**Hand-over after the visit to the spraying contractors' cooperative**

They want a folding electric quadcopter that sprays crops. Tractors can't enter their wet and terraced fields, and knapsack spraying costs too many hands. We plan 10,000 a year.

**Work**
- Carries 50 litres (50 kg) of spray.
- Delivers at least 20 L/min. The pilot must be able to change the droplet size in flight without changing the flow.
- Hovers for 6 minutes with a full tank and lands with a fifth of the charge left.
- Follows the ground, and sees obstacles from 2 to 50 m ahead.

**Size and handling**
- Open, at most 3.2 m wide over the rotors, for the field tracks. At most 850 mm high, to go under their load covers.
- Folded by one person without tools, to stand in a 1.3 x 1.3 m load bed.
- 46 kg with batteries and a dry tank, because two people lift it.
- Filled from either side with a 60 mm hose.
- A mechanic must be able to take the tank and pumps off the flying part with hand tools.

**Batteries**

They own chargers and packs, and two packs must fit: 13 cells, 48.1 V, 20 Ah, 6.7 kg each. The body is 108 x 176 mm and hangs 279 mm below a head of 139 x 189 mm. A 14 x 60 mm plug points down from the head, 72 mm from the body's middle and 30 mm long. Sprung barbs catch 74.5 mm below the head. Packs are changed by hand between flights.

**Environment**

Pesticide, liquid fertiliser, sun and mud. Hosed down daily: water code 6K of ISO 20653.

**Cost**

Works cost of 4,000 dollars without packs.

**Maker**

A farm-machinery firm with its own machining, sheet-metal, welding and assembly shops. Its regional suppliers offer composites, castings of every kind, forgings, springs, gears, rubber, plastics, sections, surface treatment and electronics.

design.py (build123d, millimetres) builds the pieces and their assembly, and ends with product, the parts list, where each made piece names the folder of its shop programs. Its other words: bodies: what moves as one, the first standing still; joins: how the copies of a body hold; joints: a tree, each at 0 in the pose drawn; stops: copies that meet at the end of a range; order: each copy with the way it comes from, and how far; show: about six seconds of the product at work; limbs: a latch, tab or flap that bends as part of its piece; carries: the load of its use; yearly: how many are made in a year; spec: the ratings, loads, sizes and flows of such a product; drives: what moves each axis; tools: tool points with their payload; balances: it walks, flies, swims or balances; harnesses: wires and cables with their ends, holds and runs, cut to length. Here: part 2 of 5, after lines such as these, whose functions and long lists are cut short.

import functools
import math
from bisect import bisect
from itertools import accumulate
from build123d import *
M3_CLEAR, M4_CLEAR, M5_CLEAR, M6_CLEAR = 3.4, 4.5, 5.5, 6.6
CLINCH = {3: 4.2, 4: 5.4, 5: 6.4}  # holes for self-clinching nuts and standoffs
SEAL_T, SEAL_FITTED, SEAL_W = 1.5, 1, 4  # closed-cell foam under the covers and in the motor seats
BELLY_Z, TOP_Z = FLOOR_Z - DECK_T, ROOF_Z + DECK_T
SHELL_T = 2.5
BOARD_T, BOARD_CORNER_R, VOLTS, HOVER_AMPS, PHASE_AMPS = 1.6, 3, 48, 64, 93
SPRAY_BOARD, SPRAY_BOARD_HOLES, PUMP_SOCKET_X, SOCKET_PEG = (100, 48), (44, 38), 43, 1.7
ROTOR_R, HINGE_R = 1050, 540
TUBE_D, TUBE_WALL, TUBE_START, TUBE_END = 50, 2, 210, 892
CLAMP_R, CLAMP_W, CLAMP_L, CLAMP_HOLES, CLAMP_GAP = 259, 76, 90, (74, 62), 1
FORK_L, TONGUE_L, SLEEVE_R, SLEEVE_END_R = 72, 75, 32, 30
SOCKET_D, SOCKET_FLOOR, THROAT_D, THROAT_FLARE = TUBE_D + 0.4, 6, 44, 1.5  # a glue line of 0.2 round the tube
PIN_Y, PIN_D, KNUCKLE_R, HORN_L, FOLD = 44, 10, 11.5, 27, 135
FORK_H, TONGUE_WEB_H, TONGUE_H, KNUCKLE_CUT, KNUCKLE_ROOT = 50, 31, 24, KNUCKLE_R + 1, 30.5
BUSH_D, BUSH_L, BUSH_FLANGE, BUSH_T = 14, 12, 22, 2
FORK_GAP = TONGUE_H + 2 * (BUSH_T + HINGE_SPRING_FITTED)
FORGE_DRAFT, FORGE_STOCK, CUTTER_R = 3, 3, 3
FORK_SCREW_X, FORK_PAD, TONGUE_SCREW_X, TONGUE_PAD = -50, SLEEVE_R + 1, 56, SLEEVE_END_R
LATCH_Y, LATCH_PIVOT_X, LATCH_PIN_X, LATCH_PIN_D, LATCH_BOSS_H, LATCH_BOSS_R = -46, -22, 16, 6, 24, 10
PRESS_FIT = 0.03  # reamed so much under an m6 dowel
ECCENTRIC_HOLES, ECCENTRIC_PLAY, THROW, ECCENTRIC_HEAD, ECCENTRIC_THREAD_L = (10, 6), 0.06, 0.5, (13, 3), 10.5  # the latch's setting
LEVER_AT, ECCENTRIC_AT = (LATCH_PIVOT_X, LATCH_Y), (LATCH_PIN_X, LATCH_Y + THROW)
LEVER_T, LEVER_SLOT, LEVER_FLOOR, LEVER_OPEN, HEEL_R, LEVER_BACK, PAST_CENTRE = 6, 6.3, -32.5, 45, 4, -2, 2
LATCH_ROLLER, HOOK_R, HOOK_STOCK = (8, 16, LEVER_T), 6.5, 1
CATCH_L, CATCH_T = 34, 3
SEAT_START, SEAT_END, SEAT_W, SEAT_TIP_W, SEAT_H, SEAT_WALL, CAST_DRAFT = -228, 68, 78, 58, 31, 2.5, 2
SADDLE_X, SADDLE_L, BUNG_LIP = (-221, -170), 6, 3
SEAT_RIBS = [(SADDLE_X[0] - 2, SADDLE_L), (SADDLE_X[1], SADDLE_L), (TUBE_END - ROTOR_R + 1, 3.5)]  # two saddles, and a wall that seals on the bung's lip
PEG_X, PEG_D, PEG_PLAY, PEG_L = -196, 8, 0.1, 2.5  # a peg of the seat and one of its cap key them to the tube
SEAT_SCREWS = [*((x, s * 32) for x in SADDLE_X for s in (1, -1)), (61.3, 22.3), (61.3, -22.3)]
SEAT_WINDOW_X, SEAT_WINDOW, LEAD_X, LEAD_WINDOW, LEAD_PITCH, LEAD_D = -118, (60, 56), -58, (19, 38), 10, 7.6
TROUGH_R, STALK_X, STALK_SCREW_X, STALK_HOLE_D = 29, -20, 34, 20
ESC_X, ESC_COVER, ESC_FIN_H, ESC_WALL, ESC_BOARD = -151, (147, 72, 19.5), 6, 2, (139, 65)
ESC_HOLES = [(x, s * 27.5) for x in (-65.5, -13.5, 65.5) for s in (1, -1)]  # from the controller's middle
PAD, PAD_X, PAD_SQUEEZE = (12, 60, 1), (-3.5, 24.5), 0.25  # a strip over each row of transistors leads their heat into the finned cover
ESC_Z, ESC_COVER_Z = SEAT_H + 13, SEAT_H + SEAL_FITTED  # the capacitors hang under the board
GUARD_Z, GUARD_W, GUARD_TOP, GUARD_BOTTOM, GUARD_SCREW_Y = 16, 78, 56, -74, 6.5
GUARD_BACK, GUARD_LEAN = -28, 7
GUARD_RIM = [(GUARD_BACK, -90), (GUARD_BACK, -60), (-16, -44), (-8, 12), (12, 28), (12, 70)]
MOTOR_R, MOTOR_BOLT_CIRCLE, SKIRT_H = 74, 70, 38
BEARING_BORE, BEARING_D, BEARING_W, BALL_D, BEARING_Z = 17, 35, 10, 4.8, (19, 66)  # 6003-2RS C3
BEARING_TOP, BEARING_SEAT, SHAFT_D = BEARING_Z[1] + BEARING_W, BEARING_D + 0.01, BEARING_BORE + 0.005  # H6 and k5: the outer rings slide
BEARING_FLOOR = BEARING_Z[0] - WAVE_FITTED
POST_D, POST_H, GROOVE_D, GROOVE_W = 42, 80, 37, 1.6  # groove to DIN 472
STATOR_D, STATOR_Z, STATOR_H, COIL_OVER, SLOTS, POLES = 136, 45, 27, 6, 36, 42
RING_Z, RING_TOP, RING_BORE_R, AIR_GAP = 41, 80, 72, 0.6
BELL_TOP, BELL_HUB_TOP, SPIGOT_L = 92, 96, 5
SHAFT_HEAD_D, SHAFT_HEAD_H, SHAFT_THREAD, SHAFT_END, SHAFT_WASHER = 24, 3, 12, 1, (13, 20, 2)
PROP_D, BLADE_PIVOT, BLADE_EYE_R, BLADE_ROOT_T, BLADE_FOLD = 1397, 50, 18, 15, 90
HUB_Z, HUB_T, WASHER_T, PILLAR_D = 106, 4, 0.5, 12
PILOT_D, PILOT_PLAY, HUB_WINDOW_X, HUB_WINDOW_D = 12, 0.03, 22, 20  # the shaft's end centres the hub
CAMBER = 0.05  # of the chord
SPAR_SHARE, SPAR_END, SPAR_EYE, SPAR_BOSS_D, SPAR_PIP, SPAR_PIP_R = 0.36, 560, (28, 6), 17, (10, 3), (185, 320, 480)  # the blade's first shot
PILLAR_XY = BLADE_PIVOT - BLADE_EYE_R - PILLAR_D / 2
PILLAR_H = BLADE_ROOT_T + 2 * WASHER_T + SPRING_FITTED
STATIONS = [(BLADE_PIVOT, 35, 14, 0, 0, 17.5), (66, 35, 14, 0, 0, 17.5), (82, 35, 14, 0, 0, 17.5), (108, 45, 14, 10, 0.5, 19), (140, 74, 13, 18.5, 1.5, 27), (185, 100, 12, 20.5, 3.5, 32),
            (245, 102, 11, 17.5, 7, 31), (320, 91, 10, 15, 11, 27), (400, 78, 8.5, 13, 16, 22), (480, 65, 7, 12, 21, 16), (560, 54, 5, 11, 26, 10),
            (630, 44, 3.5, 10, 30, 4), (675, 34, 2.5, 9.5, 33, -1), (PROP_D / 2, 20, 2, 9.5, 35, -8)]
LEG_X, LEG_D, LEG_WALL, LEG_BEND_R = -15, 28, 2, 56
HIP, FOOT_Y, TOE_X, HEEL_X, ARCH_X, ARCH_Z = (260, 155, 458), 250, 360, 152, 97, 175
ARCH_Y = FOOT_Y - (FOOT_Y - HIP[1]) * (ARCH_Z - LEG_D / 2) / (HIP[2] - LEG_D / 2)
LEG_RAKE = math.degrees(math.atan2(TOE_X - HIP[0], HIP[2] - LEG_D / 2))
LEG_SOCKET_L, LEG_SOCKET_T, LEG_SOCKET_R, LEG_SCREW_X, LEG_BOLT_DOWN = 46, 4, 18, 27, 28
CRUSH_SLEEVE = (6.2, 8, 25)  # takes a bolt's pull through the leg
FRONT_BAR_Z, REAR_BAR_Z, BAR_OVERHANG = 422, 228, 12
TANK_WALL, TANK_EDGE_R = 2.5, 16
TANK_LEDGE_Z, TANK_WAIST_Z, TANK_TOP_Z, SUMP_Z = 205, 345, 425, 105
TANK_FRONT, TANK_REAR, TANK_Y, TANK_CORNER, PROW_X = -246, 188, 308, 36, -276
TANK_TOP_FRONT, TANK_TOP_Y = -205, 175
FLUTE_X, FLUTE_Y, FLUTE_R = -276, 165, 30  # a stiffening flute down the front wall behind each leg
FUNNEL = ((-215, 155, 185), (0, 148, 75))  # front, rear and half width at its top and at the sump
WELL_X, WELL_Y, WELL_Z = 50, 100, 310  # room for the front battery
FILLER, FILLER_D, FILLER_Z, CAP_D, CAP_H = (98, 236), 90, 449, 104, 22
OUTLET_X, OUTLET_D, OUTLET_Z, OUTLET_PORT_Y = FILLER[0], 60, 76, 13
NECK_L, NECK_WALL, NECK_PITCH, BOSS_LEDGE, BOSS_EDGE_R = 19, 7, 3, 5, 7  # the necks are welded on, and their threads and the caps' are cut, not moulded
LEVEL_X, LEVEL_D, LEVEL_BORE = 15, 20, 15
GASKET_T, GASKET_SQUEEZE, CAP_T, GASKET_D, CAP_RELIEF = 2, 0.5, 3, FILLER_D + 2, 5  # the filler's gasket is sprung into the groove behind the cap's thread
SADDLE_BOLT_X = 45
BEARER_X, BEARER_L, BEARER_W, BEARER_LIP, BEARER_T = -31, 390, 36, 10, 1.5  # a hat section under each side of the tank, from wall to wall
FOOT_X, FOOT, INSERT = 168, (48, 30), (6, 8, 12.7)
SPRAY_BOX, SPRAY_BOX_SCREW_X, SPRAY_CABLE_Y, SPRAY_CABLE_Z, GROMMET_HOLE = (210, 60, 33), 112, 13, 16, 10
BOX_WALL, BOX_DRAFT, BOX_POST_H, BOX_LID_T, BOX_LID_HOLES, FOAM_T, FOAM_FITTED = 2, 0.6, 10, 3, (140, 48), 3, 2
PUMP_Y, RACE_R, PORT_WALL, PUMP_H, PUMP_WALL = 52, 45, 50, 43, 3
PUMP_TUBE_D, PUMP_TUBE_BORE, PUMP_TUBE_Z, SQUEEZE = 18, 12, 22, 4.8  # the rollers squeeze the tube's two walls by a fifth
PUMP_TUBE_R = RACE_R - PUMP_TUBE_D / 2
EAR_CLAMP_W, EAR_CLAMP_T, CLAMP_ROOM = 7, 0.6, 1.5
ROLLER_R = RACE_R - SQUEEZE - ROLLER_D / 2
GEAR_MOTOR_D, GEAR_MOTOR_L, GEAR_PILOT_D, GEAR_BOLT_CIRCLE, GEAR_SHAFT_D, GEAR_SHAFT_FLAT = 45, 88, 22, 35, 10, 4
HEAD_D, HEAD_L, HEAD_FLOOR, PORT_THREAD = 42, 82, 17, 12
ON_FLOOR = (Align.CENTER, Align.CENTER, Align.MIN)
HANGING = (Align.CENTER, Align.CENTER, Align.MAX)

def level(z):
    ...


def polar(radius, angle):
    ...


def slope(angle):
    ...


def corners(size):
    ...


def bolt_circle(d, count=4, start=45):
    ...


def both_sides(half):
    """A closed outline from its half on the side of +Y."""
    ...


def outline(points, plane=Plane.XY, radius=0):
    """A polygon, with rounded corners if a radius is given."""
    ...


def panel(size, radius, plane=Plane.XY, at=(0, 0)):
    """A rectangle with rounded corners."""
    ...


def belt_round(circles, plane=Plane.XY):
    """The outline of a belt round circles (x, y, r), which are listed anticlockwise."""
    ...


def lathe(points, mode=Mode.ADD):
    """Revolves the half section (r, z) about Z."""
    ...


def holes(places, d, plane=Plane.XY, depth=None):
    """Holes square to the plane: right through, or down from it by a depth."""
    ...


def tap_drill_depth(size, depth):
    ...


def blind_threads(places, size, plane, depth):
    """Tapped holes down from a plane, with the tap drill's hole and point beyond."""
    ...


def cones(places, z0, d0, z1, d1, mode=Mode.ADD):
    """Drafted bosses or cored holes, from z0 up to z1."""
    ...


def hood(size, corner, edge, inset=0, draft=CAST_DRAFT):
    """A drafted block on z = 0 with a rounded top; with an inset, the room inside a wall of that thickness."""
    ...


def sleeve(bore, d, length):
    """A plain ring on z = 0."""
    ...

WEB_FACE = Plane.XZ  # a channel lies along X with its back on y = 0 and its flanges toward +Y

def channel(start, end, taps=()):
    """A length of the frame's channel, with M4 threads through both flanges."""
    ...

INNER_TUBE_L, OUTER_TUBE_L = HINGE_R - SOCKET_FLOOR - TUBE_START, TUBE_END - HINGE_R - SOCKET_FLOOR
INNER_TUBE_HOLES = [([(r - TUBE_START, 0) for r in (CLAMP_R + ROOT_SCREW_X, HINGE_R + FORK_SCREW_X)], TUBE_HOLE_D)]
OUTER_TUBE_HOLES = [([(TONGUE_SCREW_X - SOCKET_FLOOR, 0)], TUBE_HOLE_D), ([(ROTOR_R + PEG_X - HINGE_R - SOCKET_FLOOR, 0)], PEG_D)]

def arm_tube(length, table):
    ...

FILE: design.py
def make_inner_tube():
    return arm_tube(INNER_TUBE_L, INNER_TUBE_HOLES)


def make_outer_tube():
    return arm_tube(OUTER_TUBE_L, OUTER_TUBE_HOLES)


def hinge_forging(way, profile, web_h, latch_x, pad_x=None):
    """Half a hinge as forged, parted on z = 0: sleeve, knuckle with its stop horn, screw pads and latch boss. It lies toward way * X from the joint face."""
    length = profile[-1][0]
    horn = polar(HORN_L, 90 - FOLD / 2)
    with BuildPart() as part:
        revolve(outline([(way * x, r) for x, r in [(-FORGE_STOCK, 0), (-FORGE_STOCK, SLEEVE_R), *profile, (length + FORGE_STOCK, profile[-1][1]), (length + FORGE_STOCK, 0)]]), Axis.X)
        for x, out in ((-FORGE_STOCK + 0.2, -way), (length + FORGE_STOCK - 0.2, way)):
            for s in (1, -1):
                split(bisect_by=Plane((way * x, 0, 0), z_dir=(out, 0, s * slope(FORGE_DRAFT))), keep=Keep.BOTTOM)
        with BuildPart(mode=Mode.PRIVATE) as upper:
            extrude(outline([(way * 0.5, 10), (way * 46, 10), (way * 46, 24), (way * horn[0], PIN_Y + horn[1]), (way * 0.5, PIN_Y + 0.5 * horn[1] / horn[0])], radius=2.5), web_h / 2, taper=FORGE_DRAFT)
            cones([(0, PIN_Y)], 0, 2 * KNUCKLE_R, web_h / 2, 2 * KNUCKLE_R - web_h * slope(FORGE_DRAFT))
            extrude(belt_round([(latch_x, LATCH_Y, LATCH_BOSS_R), (latch_x, -22, 14)]), LATCH_BOSS_H / 2, taper=FORGE_DRAFT)
            if pad_x:
                cones([(pad_x, 0)], 0, 18, FORK_PAD, 13)
        add(upper.part)
        mirror(upper.part, Plane.XY)
    return part.part


def fork_forging():
    return hinge_forging(-1, [(36, SLEEVE_R), (FORK_L, SLEEVE_END_R - 2)], FORK_H, LATCH_PIVOT_X, FORK_SCREW_X)


def tongue_forging():
    return hinge_forging(1, [(26, SLEEVE_R), (36, SLEEVE_END_R), (TONGUE_L, SLEEVE_END_R)], TONGUE_WEB_H, LATCH_PIN_X)


JOINT_FACE_Y = SLEEVE_R + 1


def machine_hinge(way, length, screw_x, latch_at, pin_hole, latch_hole):
    """What both halves share: faced ends, tube socket, cable throat, latch slot and holes."""
    extrude(outline([(-40, -40), (JOINT_FACE_Y, -40), (JOINT_FACE_Y, 40), (-40, 40)], Plane.YZ), -way * FORGE_STOCK, mode=Mode.SUBTRACT)
    bore = [(0, 0), (0, THROAT_D / 2 + THROAT_FLARE), (THROAT_FLARE, THROAT_D / 2), (SOCKET_FLOOR, THROAT_D / 2), (SOCKET_FLOOR, SOCKET_D / 2), (length - 0.5, SOCKET_D / 2), (length, SOCKET_D / 2 + 0.5), (length, 40), (length + 5, 40), (length + 5, 0)]
    revolve(outline([(way * x, r) for x, r in bore]), Axis.X, mode=Mode.SUBTRACT)
    extrude(outline([(-60, -60), (60, -60), (60, LEVER_FLOOR), (-60, LEVER_FLOOR)]), LEVER_SLOT / 2, both=True, mode=Mode.SUBTRACT)
    holes([(0, PIN_Y)], pin_hole)
    holes([latch_at], latch_hole)
    holes([(screw_x, 0)], 5)


def make_hinge_fork():
    with BuildPart() as part:
        add(fork_forging())
        machine_hinge(-1, FORK_L, FORK_SCREW_X, LEVER_AT, PIN_D, LATCH_PIN_D - PRESS_FIT)
        extrude(panel((40, FORK_GAP), CUTTER_R, Plane.YZ, (KNUCKLE_ROOT + 20, 0)), KNUCKLE_CUT, both=True, mode=Mode.SUBTRACT)
    return part.part


def make_hinge_tongue():
    with BuildPart() as part:
        add(tongue_forging())
        machine_hinge(1, TONGUE_L, TONGUE_SCREW_X, ECCENTRIC_AT, BUSH_D, ECCENTRIC_HOLES[1])
        holes([ECCENTRIC_AT], ECCENTRIC_HOLES[0], level(LATCH_BOSS_H / 2), LATCH_BOSS_H / 2)
        for s in (1, -1):
            extrude(panel((40, 20), CUTTER_R, Plane.YZ, (KNUCKLE_ROOT + 19, s * (TONGUE_H / 2 + 10))), KNUCKLE_CUT, both=True, mode=Mode.SUBTRACT)
    return part.part


LATCH_REACH, LEVER_EYE = LATCH_PIN_X - LATCH_PIVOT_X, LATCH_PIN_D + 0.1
HOOK_AT, HOOK_NOSE = Pos(LATCH_REACH, 0) * Rot(0, 0, PAST_CENTRE) * Pos(-THROW, 0), LEVER_FLOOR - LATCH_Y - 0.3


def lever_blank(stock=0):
    """A hook about its pivot. Its straight flank draws the tongue's roller in by 2 mm over 18 degrees and ends past centre; the heel stops the lever open."""
    heel, nose, roller = (LEVER_FLOOR - LATCH_Y - HEEL_R) / math.sin(math.radians(LEVER_OPEN)), HOOK_NOSE, LATCH_ROLLER[1] / 2
    with BuildSketch() as sketch:
        add(belt_round([(-heel, 0, HEEL_R), (0, 0, 8.5)]))
        add(outline([(-4, -6), (26, -21), (52, -21), (59, LEVER_BACK), (112, LEVER_BACK), (130, -10), (134, -3), (114, 6), (58, 6), (55, nose), (LATCH_REACH, nose), (LATCH_REACH, 1), (-4, 7)], radius=2.5))
        with Locations(HOOK_AT * Pos(0, nose)):
            RectangleRounded(2 * (roller + THROW - stock), 2 * (nose + roller - stock), HOOK_R - stock, mode=Mode.SUBTRACT)
    return sketch.sketch


def make_latch_lever():
    with BuildPart() as part:
        extrude(lever_blank(), LEVER_T)
        holes([(0, 0)], LEVER_EYE)
    return part.part


ECCENTRIC_D, CAM_D, ECCENTRIC_TOP = ECCENTRIC_HOLES[0] - ECCENTRIC_PLAY, LATCH_ROLLER[0] - 0.1, LATCH_BOSS_H / 2
CAM_Z, ECCENTRIC_END = (-LEVER_T / 2, LEVER_SLOT / 2), -ECCENTRIC_TOP - ECCENTRIC_THREAD_L


def make_latch_pin():
    """The roller runs, greased, on an eccentric step: turning the pin takes the play out of the hinge, and its nut locks the setting."""
    with BuildPart() as part:
        lathe([(0, ECCENTRIC_END), (2.3, ECCENTRIC_END), (3, ECCENTRIC_END + 0.7), (3, CAM_Z[1]), (ECCENTRIC_D / 2, CAM_Z[1]), (ECCENTRIC_D / 2, ECCENTRIC_TOP), (0, ECCENTRIC_TOP)])
        extrude(hexagon(ECCENTRIC_HEAD[0], ECCENTRIC_TOP), ECCENTRIC_HEAD[1])
        with Locations((0, -THROW, CAM_Z[0])):
            Cylinder(CAM_D / 2, CAM_Z[1] - CAM_Z[0], align=ON_FLOOR)
    return part.part


def make_latch_roller():
    return sleeve(*LATCH_ROLLER)


JAW_IN, JAW_T, JAW_TIP = LEVER_T / 2 + 0.1, 2.2, -56


def catch_moulding():
    """A saddle on the tongue, with Z along the arm. The lever snaps between its jaws, behind a barb that the thumb lifts."""
    outer, barb = TONGUE_PAD + CATCH_T, LATCH_Y + LEVER_BACK - 0.1
    with BuildPart() as part:
        with BuildSketch() as profile:
            Circle(outer)
            Rectangle(2 * outer, outer, align=(Align.CENTER, Align.MIN))
            Circle(TONGUE_PAD, mode=Mode.SUBTRACT)
            Rectangle(2 * TONGUE_PAD, outer, align=(Align.CENTER, Align.MIN), mode=Mode.SUBTRACT)
            with Locations((0, 9)):
                Rectangle(4 * outer, outer, align=(Align.CENTER, Align.MIN), mode=Mode.SUBTRACT)
            add(outline([(JAW_IN, 1 - outer), (JAW_IN, barb), (JAW_IN - 0.9, barb - 0.3), (JAW_IN - 0.9, barb - 1.3), (JAW_IN + 1.5, JAW_TIP), (JAW_IN + JAW_T + 1.5, JAW_TIP), (JAW_IN + JAW_T, barb), (JAW_IN + JAW_T, 1 - outer)]))
            add(outline([(-JAW_IN, 1 - outer), (-JAW_IN, barb), (-JAW_IN - JAW_T, barb - 2), (-JAW_IN - JAW_T, 1 - outer)]))
        extrude(profile.sketch, CATCH_L / 2, taper=0.6)
        mirror(about=Plane.XY)
    return part.part


def make_catch():
    with BuildPart() as part:
        add(catch_moulding())
        holes([(0, 0)], M5_CLEAR, Plane.YZ)
    return part.part


# ---------------------------------------------------------------- motor seat, controller cover and guard

SPLIT = CLAMP_GAP / 2
MOTOR_BOLTS = bolt_circle(MOTOR_BOLT_CIRCLE)
ESC_SCREWS = [(ESC_X + x, y) for x, y in ESC_HOLES]
STALK_SCREWS = [(STALK_X + s * STALK_SCREW_X, 0) for s in (1, -1)]
GUARD_X = SEAT_END - (GUARD_Z - SPLIT) * slope(CAST_DRAFT)
SEAT_DECK_T, CAP_BOSS_H, SEAT_TAP_LEAD, SEAT_TAP_DEPTH, ESC_TAP_DEPTH, STALK_TAP_DEPTH = 5, 8, 6, 20, 10, 7


def seat_plan(inset=0):
    wide, tip = SEAT_W / 2 - inset, SEAT_TIP_W / 2 - inset
    return outline(both_sides([(SEAT_START + inset, wide), (28 - inset / 4, wide), (44 - inset / 4, tip), (SEAT_END - inset, tip)]), level(SPLIT), 7 - inset)


def tube_room():
    """The room for the tube and its bung, less the peg."""
    with BuildPart() as part:
        with BuildSketch(Plane.YZ.offset(SEAT_START - 1)):
            Circle(TUBE_D / 2)
        extrude(amount=TUBE_END - ROTOR_R - SEAT_START + 2 * BUNG_LIP)
        cones([(PEG_X, 0)], TUBE_D / 2 - PEG_L, PEG_D - PEG_PLAY - 0.1, TUBE_D / 2 + 1, PEG_D - PEG_PLAY, Mode.SUBTRACT)
    return part.part


def seat_casting():
    """The upper half of the arm's end: an upturned tray with two saddles, whose deck carries controller and motor."""
    ceiling = SEAT_H - SEAT_WALL
    with BuildPart() as room:
        extrude(seat_plan(SEAT_WALL), ceiling - SPLIT, taper=CAST_DRAFT)
        for x, thick in (*SEAT_RIBS, (SEAT_END - 2, 3.6)):
            extrude(outline([(x - thick / 2, SPLIT), (x + thick / 2, SPLIT), (x + thick / 2 + 1, ceiling), (x - thick / 2 - 1, ceiling)], Plane.XZ), SEAT_W, both=True, mode=Mode.SUBTRACT)
        cones(SEAT_SCREWS, SPLIT, 11.6, ceiling, 13, Mode.SUBTRACT)
        cones(MOTOR_BOLTS, SEAT_H - SEAT_DECK_T, 17, ceiling, 20, Mode.SUBTRACT)
        cones([(PEG_X, 0)], TUBE_D / 2 - PEG_L - 1, PEG_D + 3, ceiling, PEG_D + 4, Mode.SUBTRACT)
    with BuildPart() as part:
        extrude(seat_plan(), SEAT_H - SPLIT, taper=CAST_DRAFT)
        fillet(part.edges().group_by(Axis.Z)[-1], 1.5)
        cones(ESC_SCREWS, SEAT_H, 7.4, ESC_Z, 6.6)
        add(room.part, mode=Mode.SUBTRACT)
        add(tube_room(), mode=Mode.SUBTRACT)
        cones(SEAT_SCREWS, SPLIT, M5_CLEAR + 0.6, SPLIT + SEAT_TAP_LEAD, M5_CLEAR, Mode.SUBTRACT)
        cones(SEAT_SCREWS, SPLIT + SEAT_TAP_LEAD, 3.9, tap_drill_depth(5, SEAT_TAP_DEPTH), 3.2, Mode.SUBTRACT)
        cones(MOTOR_BOLTS, SEAT_H - SEAT_DECK_T, M6_CLEAR + 0.5, SEAT_H, M6_CLEAR, Mode.SUBTRACT)
        for x, size, radius in ((SEAT_WINDOW_X, SEAT_WINDOW, 10), (LEAD_X, LEAD_WINDOW, 6)):
            extrude(panel(size, radius, level(ceiling), (x, 0)), SEAT_WALL, taper=5, mode=Mode.SUBTRACT)
    return part.part


def make_motor_seat():
    with BuildPart() as part:
        add(seat_casting())
        blind_threads(SEAT_SCREWS, 5, Plane((0, 0, SPLIT), x_dir=(1, 0, 0), z_dir=(0, 0, -1)), SEAT_TAP_DEPTH)
        blind_threads(ESC_SCREWS, 3, level(ESC_Z), ESC_TAP_DEPTH)
        holes([(GUARD_SCREW_Y, 0), (-GUARD_SCREW_Y, 0)], 4, guard_plane().offset(1), 10)
    return part.part


def trough(radius):
    """A round body with a domed end, along the seat."""
    with BuildPart() as part:
        with BuildSketch(Plane.YZ.offset(SEAT_START + TROUGH_R - radius)):
            Circle(radius)
        extrude(amount=50 - SEAT_START - 2 * (TROUGH_R - radius))
        fillet(part.edges().sort_by(Axis.X)[-1], radius - 6)
    return part.part


def seat_cap_casting():
    """The lower half of the arm's end, drawn upside down."""
    with BuildPart() as room:
        add(trough(TROUGH_R - SEAT_WALL))
        for x, thick in SEAT_RIBS:
            extrude(outline([(x - thick / 2, 0), (x + thick / 2, 0), (x + thick / 2 + 1, TROUGH_R), (x - thick / 2 - 1, TROUGH_R)], Plane.XZ), SEAT_W, both=True, mode=Mode.SUBTRACT)
        cones([(PEG_X, 0)], TUBE_D / 2 - PEG_L - 1, PEG_D + 3, TROUGH_R, PEG_D + 4, Mode.SUBTRACT)
        cones(STALK_SCREWS, TROUGH_R - 12.5, 9, TROUGH_R, 11, Mode.SUBTRACT)
    with BuildPart() as part:
        add(trough(TROUGH_R))
        split(bisect_by=level(SPLIT))
        split(bisect_by=Plane((SEAT_START + 0.5, 0, SPLIT), z_dir=(1, 0, -slope(CAST_DRAFT))))
        extrude(seat_plan(), SEAT_WALL, taper=CAST_DRAFT)
        cones(SEAT_SCREWS, SPLIT, 12.6, SPLIT + CAP_BOSS_H, 12)
        extrude(panel((2 * STALK_SCREW_X + 18, 28), 12, level(SPLIT), (STALK_X, 0)), TROUGH_R + 0.5 - SPLIT, taper=CAST_DRAFT)
        add(room.part, mode=Mode.SUBTRACT)
        add(tube_room(), mode=Mode.SUBTRACT)
        cones(SEAT_SCREWS, SPLIT, M5_CLEAR + 0.6, SPLIT + CAP_BOSS_H, M5_CLEAR, Mode.SUBTRACT)
        cones(SEAT_SCREWS, SPLIT + CAP_BOSS_H, 9, TROUGH_R, 10.4, Mode.SUBTRACT)
        cones([(STALK_X, 0)], 20, STALK_HOLE_D + 0.6, TROUGH_R + 1, STALK_HOLE_D, Mode.SUBTRACT)
    return part.part


STALK_PAD = TROUGH_R + 0.5


def make_seat_cap():
    with BuildPart() as part:
        add(seat_cap_casting())
        blind_threads(STALK_SCREWS, 5, level(STALK_PAD), STALK_TAP_DEPTH)
    return part.part


def seat_gasket_blank():
    """A U round the seat's hollow, whose legs close on the bung's lip and lie along the tube."""
    wall, side = SEAT_RIBS[-1][0] + 2, SEAT_W / 2 - SEAL_W - 1
    with BuildSketch() as sketch:
        add(Pos(0, 0, -SPLIT) * seat_plan())
        add(outline(both_sides([(SEAT_START - 5, TUBE_D / 2), (wall, TUBE_D / 2), (wall, side), (26, side), (42, SEAT_TIP_W / 2 - SEAL_W - 1), (52, SEAT_TIP_W / 2 - SEAL_W - 1)]), radius=1.5), mode=Mode.SUBTRACT)
    return sketch.sketch


def make_seat_gasket():
    with BuildPart() as part:
        extrude(seat_gasket_blank(), SEAL_T)
        holes(SEAT_SCREWS, M5_CLEAR)
    return part.part


def controller_gasket_edges():
    return panel(ESC_COVER, 7), panel([side - 2 * SEAL_W for side in ESC_COVER], 7 - SEAL_W)


def make_controller_cover():
    """Its bosses clamp the board on the seat's posts when gasket and thermal pads are squeezed."""
    top, board = ESC_COVER[2], ESC_Z + BOARD_T - ESC_COVER_Z
    with BuildPart() as part:
        add(hood(ESC_COVER, 7, 4))
        add(hood(ESC_COVER, 7, 4, ESC_WALL), mode=Mode.SUBTRACT)
        for y in range(-18, 19, 6):
            extrude(panel((ESC_COVER[0] - 12, 2.2), 1, level(top), (0, y)), ESC_FIN_H, taper=3)
        for x in PAD_X:
            extrude(panel(PAD, 2, level(board + PAD[2]), (x, 0)), top - ESC_WALL - board - PAD[2], taper=-5)
        cones(ESC_HOLES, board, 7, top - ESC_WALL, 7.4)
        cones(ESC_HOLES, board, M3_CLEAR + 0.4, top, M3_CLEAR, Mode.SUBTRACT)
    return part.part


def guard_plane():
    """The end wall of the seat, with Z outward and Y up."""
    return Plane((GUARD_X, 0, GUARD_Z), x_dir=(0, 1, 0), z_dir=(1, 0, slope(CAST_DRAFT)))


GUARD_FRONT = 32


def guard_form(inset=0):
    """A shield, square at the top and round below, whose face leans out."""
    with BuildPart() as part:
        with BuildSketch(level(GUARD_BACK - 2)) as shield:
            with Locations((0, (GUARD_TOP + GUARD_BOTTOM) / 2)):
                Rectangle(GUARD_W - 2 * inset, GUARD_TOP - GUARD_BOTTOM - 2 * inset)
            fillet(shield.vertices().group_by(Axis.Y)[0], 32 - inset)
            fillet(shield.vertices().group_by(Axis.Y)[-1], 16 - inset)
        extrude(amount=80, taper=CAST_DRAFT)
        split(bisect_by=Plane((0, 0, GUARD_FRONT - inset), z_dir=(0, -slope(GUARD_LEAN), 1)), keep=Keep.BOTTOM)
        fillet(part.faces().sort_by(Axis.Z)[-1].edges(), 10 - inset)
    return part.part


def behind_guard():
    """All that lies behind the guard's rim."""
    with BuildPart() as part:
        extrude(outline([*((y, z) for z, y in GUARD_RIM), (200, GUARD_RIM[-1][0]), (200, -100), (-200, -100), (-200, GUARD_BACK)], Plane.YZ), 200, both=True)
    return part.part


def make_guard():
    well = (2 * GUARD_SCREW_Y + 10, 10)
    with BuildPart() as room:
        add(guard_form(SHELL_T))
        extrude(panel([v + 4 for v in well], 6.5), 50, taper=-CAST_DRAFT, mode=Mode.SUBTRACT)
    with BuildPart() as part:
        add(guard_form())
        add(room.part, mode=Mode.SUBTRACT)
        extrude(panel(well, 4.5, level(SHELL_T)), 50, taper=-CAST_DRAFT, mode=Mode.SUBTRACT)
        add(behind_guard(), mode=Mode.SUBTRACT)
        holes([(GUARD_SCREW_Y, 0), (-GUARD_SCREW_Y, 0)], M4_CLEAR)
    return part.part


# ---------------------------------------------------------------- rotor motor and propeller

BASE_FLOOR_R, BASE_BOSS_H, BASE_SHOULDER_R, BASE_RECESS = 44, 12, 14.5, 14
PILLARS = corners((2 * PILLAR_XY, 2 * PILLAR_XY))


def vents(radius, size, count, z, start=0):
    """A ring of drafted windows, cut upward from z."""
    with BuildSketch(level(z)) as ring:
        with PolarLocations(radius, count, start):
            RectangleRounded(*size, 5)
    extrude(ring.sketch, 26, taper=3, mode=Mode.SUBTRACT)


def motor_base_casting():
    """A vented dish with a post for the bearings and the stator."""
    with BuildPart() as part:
        lathe([(19.6, 0), (BASE_FLOOR_R, 0), (MOTOR_R - 1.5, 19), (MOTOR_R - 0.8, SKIRT_H - 3), (MOTOR_R + 0.4, SKIRT_H - 3), (MOTOR_R + 0.6, SKIRT_H + 0.5), (MOTOR_R - 2.9, SKIRT_H + 0.5), (MOTOR_R - 3.7, 20.4), (BASE_FLOOR_R - 0.5, 2.8),
               (24.2, 2.8), (23, STATOR_Z + 0.5), (22, STATOR_Z + 0.5), (21.3, POST_H + 0.5), (17.2, POST_H + 0.5), (16.1, BEARING_FLOOR + 0.5), (BASE_SHOULDER_R - 0.4, BEARING_FLOOR + 0.5), (BASE_SHOULDER_R - 0.7, BASE_RECESS), (18.8, BASE_RECESS)])
        for k in range(4):
            extrude(Rot(0, 0, 45 + 90 * k) * panel((34, 3.6), 1.6, level(2.8), (39, 0)), 24, taper=CAST_DRAFT)
        lathe([(BASE_FLOOR_R, 0), (MOTOR_R, 0), (MOTOR_R - 1.5, 19)], Mode.SUBTRACT)
        cones(MOTOR_BOLTS, 2.8, 13, BASE_BOSS_H, 12)
        cones(MOTOR_BOLTS, BASE_BOSS_H, 8, 30, 9.4, Mode.SUBTRACT)
        cones(MOTOR_BOLTS, 1.5, 3.8, BASE_BOSS_H, 4.7, Mode.SUBTRACT)
        vents(-LEAD_X, (18, 38), 4, 0)
    return part.part


def make_motor_base():
    bore = BEARING_SEAT / 2
    with BuildPart() as part:
        add(motor_base_casting())
        lathe([(0, BASE_RECESS - 1), (BASE_SHOULDER_R, BASE_RECESS - 1), (BASE_SHOULDER_R, BEARING_FLOOR), (bore, BEARING_FLOOR), (bore, BEARING_TOP), (GROOVE_D / 2, BEARING_TOP), (GROOVE_D / 2, BEARING_TOP + GROOVE_W), (bore, BEARING_TOP + GROOVE_W),
               (bore, POST_H - 0.5), (bore + 0.5, POST_H), (POST_D / 2 - 0.5, POST_H), (POST_D / 2, POST_H - 0.5), (POST_D / 2, STATOR_Z), (30, STATOR_Z), (30, SKIRT_H), (MOTOR_R, SKIRT_H), (MOTOR_R, 30), (80, 30), (80, 90), (0, 90)], Mode.SUBTRACT)
        holes(MOTOR_BOLTS, 6)
    return part.part


BELL_RIM_TOP, BELL_NOSE_R, BELL_BORE = RING_TOP + 6, 11.2, BEARING_BORE - 0.04


def motor_bell_casting():
    """The vented cap of the rotor, with four posts for the propeller's hub."""
    low = RING_TOP - SPIGOT_L
    with BuildPart() as part:
        lathe([(8.1, BEARING_TOP - 0.5), (BELL_NOSE_R, BEARING_TOP - 0.5), (12, 84), (16, BELL_TOP - 3.5), (48, BELL_TOP - 3.5), (68.6, BELL_RIM_TOP - 2.2), (69.2, low), (RING_BORE_R + 0.4, low), (RING_BORE_R + 0.6, RING_TOP - 0.5),
               (MOTOR_R + 0.2, RING_TOP - 0.5), (MOTOR_R, BELL_RIM_TOP), (48, BELL_TOP), (14, BELL_TOP), (13.5, BELL_HUB_TOP), (7.5, BELL_HUB_TOP)])
        for k in range(4):
            extrude(Rot(0, 0, 45 + 90 * k) * panel((24, 4), 1.8, level(BELL_TOP), (23, 0)), 3.5, taper=5)
        cones(PILLARS, BELL_TOP, 14, HUB_Z + 0.5, 12.6)
        cones(PILLARS, BELL_TOP - 4, 4.6, HUB_Z - 2, 3.6, Mode.SUBTRACT)
        vents(58, (15, 28), 8, 78, 22.5)
    return part.part


def make_motor_bell():
    bore = BELL_BORE / 2
    with BuildPart() as part:
        add(motor_bell_casting())
        lathe([(0, 70), (20, 70), (20, BEARING_TOP), (bore + 0.3, BEARING_TOP), (bore, BEARING_TOP + 0.3), (bore, 100), (0, 100)], Mode.SUBTRACT)
        lathe([(RING_BORE_R - 0.53, RING_TOP - SPIGOT_L), (RING_BORE_R - 0.03, RING_TOP - SPIGOT_L + 0.5), (RING_BORE_R - 0.03, RING_TOP), (80, RING_TOP), (80, 70), (RING_BORE_R - 0.53, 70)], Mode.SUBTRACT)
        split(bisect_by=level(HUB_Z), keep=Keep.BOTTOM)
        holes(PILLARS, 6)
    return part.part


PILOT_R, SHAFT_TOP = (PILOT_D - PILOT_PLAY) / 2, HUB_Z + HUB_T + 1
SHAFT_PROFILE = [(SHAFT_THREAD / 2 - 1.2, SHAFT_END), (SHAFT_THREAD / 2, SHAFT_END + 1.2), (SHAFT_THREAD / 2, BEARING_Z[0] + 1.5), (BEARING_BORE / 2 - 0.5, BEARING_Z[0] + 1.5), (SHAFT_D / 2, BEARING_Z[0] + 2),
                 (SHAFT_D / 2, BELL_HUB_TOP), (SHAFT_HEAD_D / 2, BELL_HUB_TOP), (SHAFT_HEAD_D / 2, BELL_HUB_TOP + SHAFT_HEAD_H), (PILOT_R, BELL_HUB_TOP + SHAFT_HEAD_H), (PILOT_R, SHAFT_TOP - 1), (PILOT_R - 1, SHAFT_TOP)]


def make_motor_shaft():
    with BuildPart() as part:
        lathe([(0, SHAFT_END), *SHAFT_PROFILE, (0, SHAFT_TOP)])
    return part.part


SPACER = (BEARING_BORE + 1, 22, BEARING_Z[1] - BEARING_Z[0] - BEARING_W)


def make_bearing_spacer():
    return sleeve(*SPACER)


def hub_blank():
    eye, post = (BLADE_PIVOT, 0, 16), (PILLAR_XY, PILLAR_XY, 10)
    return belt_round([eye, post, (-post[0], *post[1:]), (-eye[0], *eye[1:]), (-post[0], -post[1], post[2]), (post[0], -post[1], post[2])])


BLADE_PIVOTS = [(BLADE_PIVOT, 0), (-BLADE_PIVOT, 0)]
HUB_HOLES = [(PILLARS, M6_CLEAR), ([(HUB_WINDOW_X, 0), (-HUB_WINDOW_X, 0)], HUB_WINDOW_D)]
HUB_FITS = [(BLADE_PIVOTS, PIN_D), ([(0, 0)], PILOT_D)]


def make_hub_plate():
    with BuildPart() as part:
        extrude(hub_blank(), HUB_T)
        for places, d in HUB_HOLES + HUB_FITS:
            holes(places, d)
    return part.part


PILLAR = (7, PILLAR_D, PILLAR_H)


def make_hub_pillar():
    return sleeve(*PILLAR)


def camber_line(station, share):
    """The middle of the blade at a share of a station's chord, from the leading edge, which lies toward -Y."""
    radius, chord, thick, pitch, rise, lead = station
    ahead = lead - chord * share
    arch = 6.75 * CAMBER * chord * share * (1 - share) ** 2 if pitch else 0
    return Vector(radius - BLADE_PIVOT, -ahead, rise + ahead * slope(pitch) + arch)


def aerofoil(station, shares, part=1):
    """A section of the blade, or a part of its thickness: a full nose and a thin, blunt tail keep its mass forward. The shank, which has no pitch, is oval."""
    def point(share, side):
        half = (station[2] - 0.3) * share**0.5 * (1.65 * (1 - share) ** 1.75 if station[3] else (1 - share) ** 0.5)
        return camber_line(station, share) + (0, 0, side * part * (half + 0.5 * share))

    nose, *shares = shares
    points, steps = [*(point(s, 1) for s in reversed(shares)), point(nose, 0), *(point(s, -1) for s in shares)], [(s - nose) ** 0.5 for s in shares]
    return Wire([Edge.make_spline(points, parameters=[*(-s for s in reversed(steps)), 0, *steps]), Edge.make_line(points[-1], points[0])])


def blade_boss(plan, thick):
    """Drafted both ways from the parting."""
    with BuildPart() as part:
        extrude(plan, thick / 2, taper=CAST_DRAFT)
        mirror(about=Plane.XY)
    return part.part


def blade_eye(d, thick):
    with BuildSketch() as plan:
        Circle(d / 2)
    return blade_boss(plan.sketch, thick)


@functools.cache
def blade_form():
    """About its pivot, along X: an eye whose shank runs out into the aerofoil without a step."""
    with BuildPart() as part:
        add(blade_eye(2 * BLADE_EYE_R, BLADE_ROOT_T))
        add(Solid.make_loft([aerofoil(station, (0, 0.02, 0.08, 0.2, 0.4, 0.6, 0.8, 1)) for station in STATIONS]))
        holes([(0, 0)], PIN_D + 0.2)
    return part.part


@functools.cache
def spar_form():
    """The middle third of the blade's thickness, with the pivot's boss."""
    with BuildPart() as part:
        add(Solid.make_loft([aerofoil(station, (0.07, 0.08, 0.12, 0.22, 0.4, 0.6, 0.74) if station[3] else (0.13, 0.14, 0.18, 0.3, 0.5, 0.7, 0.87), SPAR_SHARE) for station in STATIONS]))
        split(bisect_by=Plane.YZ.offset(SPAR_END - BLADE_PIVOT), keep=Keep.BOTTOM)
        add(blade_eye(*SPAR_EYE))
        add(blade_eye(SPAR_BOSS_D, BLADE_ROOT_T))
    return part.part


def spar_pips():
    """They hold the spar in the middle of the second mould."""
    with BuildSketch() as plan:
        Rectangle(*SPAR_PIP)
    return [Pos(camber_line(station, share)) * blade_boss(plan.sketch, BLADE_ROOT_T + 2) for station in STATIONS if station[0] in SPAR_PIP_R for share in (0.25, 0.5)]


def make_spar_cw():
    with BuildPart() as part:
        add(spar_form())
        add([blade_form() & pip for pip in spar_pips()])
        holes([(0, 0)], PIN_D + 0.2)
    return part.part


def make_spar_ccw():
    return mirror(make_spar_cw(), Plane.XZ)


def make_blade_cw():
    """The closed skin, moulded round the spar of the same nylon."""
    with BuildPart() as part:
        add(blade_form())
        add(spar_pips(), mode=Mode.SUBTRACT)
        add(spar_form(), mode=Mode.SUBTRACT)
    return part.part


def make_blade_ccw():
    return mirror(make_blade_cw(), Plane.XZ)

# ---------------------------------------------------------------- legs and tank


def leg_corners():
    """The corners of one side's W, from socket to socket."""
    half = [(*HIP[:2], BELLY_Z - LEG_SOCKET_T), HIP, (TOE_X, FOOT_Y, LEG_D / 2), (HEEL_X, FOOT_Y, LEG_D / 2), (ARCH_X, ARCH_Y, ARCH_Z)]
    return [*(Vector(-x, y, z) for x, y, z in half), *(Vector(p) for p in reversed(half))]


def upright(z):
    """The middle of a leg's outer upright at a height."""
    toe, hip = Vector(TOE_X, FOOT_Y, LEG_D / 2), Vector(HIP)
    return toe + (hip - toe) * ((z - toe.Z) / (hip.Z - toe.Z))


def leg_holes():
    """Middle and direction of each bolt hole, and its size in the wall on that side. Both ends take either cross bar, so that one leg serves both sides."""
    found, sleeved = [], CRUSH_SLEEVE[1] + 0.2
    for s in (1, -1):
        x, z = polar(1, LEG_RAKE)
        found += [(Vector(s * HIP[0], HIP[1], BELLY_Z - LEG_BOLT_DOWN), Vector(0, 1, 0), M6_CLEAR), (Vector(s * SADDLE_BOLT_X, ARCH_Y, ARCH_Z), Vector(0, 0, -1), sleeved)]
        found += [(Vector(s * p.X, p.Y, p.Z), Vector(s * x, 0, z), sleeved) for p in (upright(FRONT_BAR_Z), upright(REAR_BAR_Z))]
    return found


def make_leg():
    with BuildPart() as part:
        with BuildLine() as path:
            points = leg_corners()
            last = points[0]
            for before, corner, after in zip(points, points[1:], points[2:]):
                come, go = (corner - before).normalized(), (after - corner).normalized()
                reach = LEG_BEND_R * slope(come.get_angle(go) / 2)
                Line(last, corner - come * reach)
                last = corner + go * reach
                TangentArc(corner - come * reach, last, tangent=come)
            Line(last, points[-1])
        with BuildSketch(Plane(points[0])):
            Circle(LEG_D / 2)
            Circle(LEG_D / 2 - LEG_WALL, mode=Mode.SUBTRACT)
        sweep(path=path.wire())
        for at, way, near in leg_holes():
            holes([(0, 0)], near, Plane(at + way * LEG_D, z_dir=way), LEG_D)
            holes([(0, 0)], M6_CLEAR, Plane(at, z_dir=way), LEG_D)
    return part.part


LEG_BOLT_FLAT = LEG_SOCKET_R + 1


def leg_socket_moulding():
    """Drawn upside down, standing on its flange."""
    with BuildPart() as part:
        extrude(belt_round([(LEG_SCREW_X, 0, 9), (0, 0, LEG_SOCKET_R + 2), (-LEG_SCREW_X, 0, 9), (0, 0, LEG_SOCKET_R + 2)]), LEG_SOCKET_T, taper=2)
        cones([(0, 0)], LEG_SOCKET_T, 2 * LEG_SOCKET_R + 1, LEG_SOCKET_L, 2 * LEG_SOCKET_R)
        extrude(panel((13, 2 * LEG_BOLT_FLAT), 1.5, level(LEG_SOCKET_T)), LEG_SOCKET_L - LEG_SOCKET_T - 6, taper=0.6)
        lathe([(0, LEG_SOCKET_T), (LEG_D / 2 + 0.05, LEG_SOCKET_T), (LEG_D / 2 + 0.45, LEG_SOCKET_L - 1), (LEG_D / 2 + 1.4, LEG_SOCKET_L), (0, LEG_SOCKET_L)], Mode.SUBTRACT)
        holes([(LEG_SCREW_X, 0), (-LEG_SCREW_X, 0)], M6_CLEAR)
    return part.part


def make_leg_socket():
    with BuildPart() as part:
        add(leg_socket_moulding())
        holes([(0, LEG_BOLT_DOWN)], M6_CLEAR, Plane.XZ)
    return part.part


FRONT_BAR_Y, REAR_BAR_Y = upright(FRONT_BAR_Z).Y, upright(REAR_BAR_Z).Y
SPRAY_BOX_SCREWS = [(SPRAY_BOX_SCREW_X, 0), (-SPRAY_BOX_SCREW_X, 0)]
GEAR_BOLTS = bolt_circle(GEAR_BOLT_CIRCLE)
FRONT_BAR_HOLES = [([(FRONT_BAR_Y, 0), (-FRONT_BAR_Y, 0)], M6_CLEAR), (SPRAY_BOX_SCREWS, CLINCH[4])]
REAR_BAR_HOLES = [([(REAR_BAR_Y, 0), (-REAR_BAR_Y, 0)], M6_CLEAR), ([(PUMP_Y, 0), (-PUMP_Y, 0)], GEAR_PILOT_D + 0.2), ([(s * PUMP_Y + x, y) for s in (1, -1) for x, y in GEAR_BOLTS], M4_CLEAR)]


def make_front_bar():
    with BuildPart() as part:
        channel(-FRONT_BAR_Y - BAR_OVERHANG, FRONT_BAR_Y + BAR_OVERHANG)
        for places, d in FRONT_BAR_HOLES:
            holes(places, d, WEB_FACE)
    return part.part


def make_rear_bar():
    with BuildPart() as part:
        channel(-REAR_BAR_Y - BAR_OVERHANG, REAR_BAR_Y + BAR_OVERHANG)
        for places, d in REAR_BAR_HOLES:
            holes(places, d, WEB_FACE)
    return part.part


FILLERS = [(FILLER[0], s * FILLER[1]) for s in (1, -1)]
FILLER_SEAT, OUTLET_SEAT = FILLER_Z - NECK_L, OUTLET_Z + NECK_L
TANK_PORTS = [(FILLERS, FILLER_D - 2 * NECK_WALL, FILLER_SEAT), ([(LEVEL_X, 0)], LEVEL_D, TANK_TOP_Z)]
OUTLET_BORE = OUTLET_D - 2 * NECK_WALL


def faceted(facets, inset):
    """A block with round edges behind planes (point, outward normal) and their mirror images across Y, all moved in by the inset."""
    with BuildPart() as part:
        Box(2000, 2000, 2000)
        for (x, y, z), (i, j, k) in facets:
            for s in (1, -1) if j else (1,):
                split(bisect_by=Plane((x, s * y, z), z_dir=(i, s * j, k)).offset(-inset), keep=Keep.BOTTOM)
        fillet(part.edges(), TANK_EDGE_R - inset)
    return part.part


@functools.cache
def tank_form(inset=0):
    """A faceted box with sloping shoulders, two flutes, a funnel to the sump, a well for the battery and three bosses for the necks; with an inset, the room inside."""
    rise, drop = TANK_TOP_Z - TANK_WAIST_Z, TANK_LEDGE_Z - SUMP_Z
    (front, rear, wide), (low_front, low_rear, narrow) = FUNNEL
    plan = [(PROW_X, 0), (TANK_FRONT, TANK_Y - TANK_CORNER), (TANK_FRONT + TANK_CORNER, TANK_Y), (TANK_REAR - TANK_CORNER / 2, TANK_Y), (TANK_REAR, TANK_Y - TANK_CORNER), (TANK_REAR, 0)]
    walls = [((*a, TANK_WAIST_Z), (a[1] - b[1], b[0] - a[0], -math.dist(a, b) * slope(2))) for a, b in zip(plan, plan[1:])]
    roof = [((0, TANK_Y, TANK_WAIST_Z), (0, rise, TANK_Y - TANK_TOP_Y)), ((PROW_X, 0, TANK_WAIST_Z), (-rise, 0, TANK_TOP_FRONT - PROW_X)), ((0, 0, TANK_TOP_Z), (0, 0, 1))]
    funnel = [((front, 0, TANK_LEDGE_Z), (-drop, 0, front - low_front)), ((rear, 0, TANK_LEDGE_Z), (drop, 0, low_rear - rear)), ((0, wide, TANK_LEDGE_Z), (0, drop, narrow - wide)), ((0, 0, SUMP_Z), (0, 0, -1))]
    well = [((WELL_X, 0, WELL_Z), (-1, 0, -slope(3))), ((0, WELL_Y, WELL_Z), (0, 1, -slope(3))), ((0, 0, WELL_Z), (0, 0, -1))]
    with BuildPart() as part:
        add(faceted(funnel, inset))
        split(bisect_by=level(TANK_LEDGE_Z + inset + 1), keep=Keep.BOTTOM)
        add(faceted([*walls, *roof, ((0, 0, TANK_LEDGE_Z), (0, 0, -1))], inset))
        fillet(part.edges(Select.NEW), 4 + inset)
        add(faceted(well, -inset), mode=Mode.SUBTRACT)
        fillet(part.edges(Select.NEW), 8 - inset)
        holes([(FLUTE_X, FLUTE_Y), (FLUTE_X, -FLUTE_Y)], 2 * (FLUTE_R + inset))
        fillet(part.edges(Select.NEW), 8 - inset)
        with Locations(*((x, y, FILLER_SEAT - inset) for x, y in FILLERS)):
            Cylinder(FILLER_D / 2 + BOSS_LEDGE - inset, FILLER_SEAT - TANK_WAIST_Z, align=HANGING)
        with Locations((OUTLET_X, 0, OUTLET_SEAT + inset)):
            Cylinder(OUTLET_D / 2 + BOSS_LEDGE - inset, 30, align=ON_FLOOR)
        rims = part.edges().filter_by(GeomType.CIRCLE).group_by(Axis.Z)
        roots = [e for f in part.faces().filter_by(GeomType.CYLINDER) if (f.radius or 0) > TANK_EDGE_R + 5 for e in f.edges() if e.geom_type != GeomType.LINE and e not in rims[0] + rims[-1]]
        fillet(roots, 2 + inset)
        rims = part.edges().filter_by(GeomType.CIRCLE).group_by(Axis.Z)
        fillet(rims[0] + rims[-1], BOSS_EDGE_R - inset)
    return part.part


def make_tank():
    with BuildPart() as part:
        add(tank_form())
        add(tank_form(TANK_WALL), mode=Mode.SUBTRACT)
        for places, d, z in TANK_PORTS:
            holes(places, d, level(z + 1), 6)
        holes([(OUTLET_X, 0)], OUTLET_BORE, level(OUTLET_SEAT + 5), 6)
    return part.part


BEARER_H = TANK_LEDGE_Z - ARCH_Z - LEG_D / 2
BEARER_SECTION = [(y, z) for z, y in both_sides([(0, BEARER_W / 2), (BEARER_H - BEARER_T, BEARER_W / 2), (BEARER_H - BEARER_T, BEARER_W / 2 + BEARER_LIP), (BEARER_H, BEARER_W / 2 + BEARER_LIP),
                                                 (BEARER_H, BEARER_W / 2 - BEARER_T), (BEARER_T, BEARER_W / 2 - BEARER_T)])]
BEARER_HOLES = [(x, 0) for s in (1, -1) for x in (s * FOOT_X, LEG_X - BEARER_X + s * SADDLE_BOLT_X)]
FOOT_H = BEARER_H - BEARER_T


def make_tank_bearer():
    """Bolted along a leg's arch; the tank lies on its two lips."""
    with BuildPart() as part:
        extrude(outline(BEARER_SECTION, Plane.YZ), BEARER_L / 2, both=True)
        holes(BEARER_HOLES, M6_CLEAR)
    return part.part


def make_tank_foot():
    """Welded under the tank, it holds the insert that a screw draws down on the bearer, metal on metal. Drawn upside down."""
    with BuildPart() as part:
        extrude(panel(FOOT, 6), 3, taper=2)
        for size in ((FOOT[0] - 6, 3), (3, FOOT[1] - 4)):
            extrude(panel(size, 1.2, level(3)), FOOT_H - 4, taper=1)
        cones([(0, 0)], 3, INSERT[1] + 9, FOOT_H, INSERT[1] + 8.4)
        holes([(0, 0)], INSERT[1], level(FOOT_H), INSERT[2])
    return part.part


def threaded_neck(d):
    with BuildPart() as part:
        lathe([(d / 2 - NECK_WALL, 0), (d / 2, 0), (d / 2, NECK_L - 1.5), (d / 2 - 1.5, NECK_L), (d / 2 - NECK_WALL, NECK_L)])
    return part.part


def make_filler_neck():
    return threaded_neck(FILLER_D)


def make_sump_neck():
    return threaded_neck(OUTLET_D)


CAP_SKIRT, CAP_LAND = CAP_H - CAP_T, 0.4


def screw_cap(thread, d, ribs):
    """A ribbed cap before its thread is cut, open below; z = 0 is the face that bears on the gasket."""
    core = thread - NECK_PITCH - 0.7
    with BuildPart() as part:
        cones([(0, 0)], -CAP_SKIRT, thread + 7, CAP_T, thread + 6.4)
        fillet(part.edges().sort_by(Axis.Z)[-1], 2.5)
        with BuildSketch(level(-CAP_SKIRT)):
            with PolarLocations((thread + d) / 4, ribs):
                RectangleRounded((d - thread) / 2, 4, 1.6)
        extrude(amount=CAP_SKIRT, taper=2)
        cones([(0, 0)], -CAP_SKIRT, core + 0.4, 0, core, Mode.SUBTRACT)
    return part.part


VENT_D = 12


def filler_cap_moulding():
    with BuildPart() as part:
        add(screw_cap(FILLER_D, CAP_D, 12))
        with BuildSketch(level(CAP_T)):
            with PolarLocations(28, 4):
                RectangleRounded(28, 3, 1.2)
        extrude(amount=3, taper=5)
        holes([(0, 0)], VENT_D)
    return part.part


def make_filler_cap():
    with BuildPart() as part:
        add(filler_cap_moulding())
        holes([(0, 0)], FILLER_D, level(-CAP_LAND), CAP_SKIRT)
        holes([(0, 0)], GASKET_D, level(-CAP_LAND), CAP_RELIEF)
    return part.part


OUTLET_PORTS, OUTLET_BOSS_H = [(0, OUTLET_PORT_Y), (0, -OUTLET_PORT_Y)], 10


def sump_cap_moulding():
    with BuildPart() as part:
        add(screw_cap(OUTLET_D, OUTLET_D + 14, 8))
        cones(OUTLET_PORTS, CAP_T, 19, OUTLET_BOSS_H, 18.4)
        cones(OUTLET_PORTS, 0, 10.2, OUTLET_BOSS_H, 9.8, Mode.SUBTRACT)
    return part.part


def make_sump_cap():
    with BuildPart() as part:
        add(sump_cap_moulding())
        holes([(0, 0)], OUTLET_D, level(-CAP_LAND), CAP_SKIRT)
        holes(OUTLET_PORTS, PORT_THREAD)
    return part.part


BOX_LID_SCREWS, BOX_STOP_D, GASKET_HOLE = corners(BOX_LID_HOLES), 6.4, 6
SPRAY_CABLES = [(SPRAY_CABLE_Y, SPRAY_CABLE_Z), (-SPRAY_CABLE_Y, SPRAY_CABLE_Z)]


def box_plan(inset, z=0):
    return panel([side - 2 * inset for side in SPRAY_BOX], 8 - inset, level(z))


def spray_box_moulding():
    """A tray with posts for the board and bosses for the lid; no screw hole goes through it."""
    top, inset = SPRAY_BOX[2], BOX_WALL + (2 * SPRAY_CABLE_Z - BOX_WALL) * slope(BOX_DRAFT)
    with BuildPart() as part:
        extrude(box_plan(0), top, taper=BOX_DRAFT)
        extrude(panel((2 * SPRAY_BOX_SCREW_X + 13, 16), 5.5), BOX_WALL)
        extrude(box_plan(inset, BOX_WALL), top, taper=-BOX_DRAFT, mode=Mode.SUBTRACT)
        cones(BOX_LID_SCREWS, BOX_WALL, 10.6, top, 9.8)
        cones(BOX_LID_SCREWS, top - 11, 2.6, top, 2.9, Mode.SUBTRACT)
        cones(BOX_LID_SCREWS, 0, 6.6, top - 13, 6, Mode.SUBTRACT)
        cones(corners(SPRAY_BOARD_HOLES), BOX_WALL, 7, BOX_POST_H, 6.6)
        cones(corners(SPRAY_BOARD_HOLES), 1.5, 2.2, BOX_POST_H, 2.4, Mode.SUBTRACT)
        holes(SPRAY_BOX_SCREWS, M4_CLEAR)
    return part.part


def make_spray_box():
    with BuildPart() as part:
        add(spray_box_moulding())
        holes(SPRAY_CABLES, GROMMET_HOLE, Plane.YZ)
    return part.part


BOX_LID = (SPRAY_BOX[0] + 6, SPRAY_BOX[1] + 6, 9)


def make_spray_lid():
    """Its four stops land on the box's bosses when the foam is squeezed by a third."""
    under = BOX_LID[2] - BOX_LID_T
    with BuildPart() as part:
        add(hood(BOX_LID, 11, 3.5, draft=1))
        extrude(box_plan(-1.2), under, taper=1, mode=Mode.SUBTRACT)
        cones(BOX_LID_SCREWS, under - FOAM_FITTED, BOX_STOP_D - 0.2, under, BOX_STOP_D)
        cones(BOX_LID_SCREWS, 0, 4, BOX_LID[2], 3.8, Mode.SUBTRACT)
    return part.part


def gasket_window():
    (x, y), (dx, dy) = (side / 2 - 4 for side in SPRAY_BOX[:2]), (side / 2 for side in BOX_LID_HOLES)
    quarter = [(x, y), (dx + 10, y), (dx + 5, dy - 7), (dx - 5, dy - 7), (dx - 10, y)]
    return outline(both_sides([*quarter, *((-a, b) for a, b in reversed(quarter))]), radius=3)


def make_spray_gasket():
    with BuildPart() as part:
        extrude(box_plan(-1), FOAM_T)
        extrude(gasket_window(), FOAM_T, mode=Mode.SUBTRACT)
        holes(BOX_LID_SCREWS, GASKET_HOLE)
    return part.part


# ---------------------------------------------------------------- peristaltic pump

ROLLERS = bolt_circle(2 * ROLLER_R, 3, 90)
PUMP_PORTS = [(PUMP_TUBE_R, PUMP_TUBE_Z), (-PUMP_TUBE_R, PUMP_TUBE_Z)]
UNION_NECK = 13


def race(grow, z):
    """The pump's room: a half-round track that runs on straight to the port wall, and widens there for the tube's clamps."""
    with BuildSketch(level(z)) as sketch:
        with Locations((0, (PORT_WALL - RACE_R) / 2)):
            Rectangle(2 * (RACE_R + grow), RACE_R + PORT_WALL + 2 * grow)
        fillet(sketch.vertices().group_by(Axis.Y)[0], RACE_R + grow - 0.05)
        add(outline([(x, y) for y, x in both_sides([(PORT_WALL - 26, RACE_R + grow), (PORT_WALL - 16, RACE_R + grow + CLAMP_ROOM), (PORT_WALL + grow, RACE_R + grow + CLAMP_ROOM)])]))
        fillet(sketch.vertices().group_by(Axis.Y)[-1], 1 + grow)
    return sketch.sketch
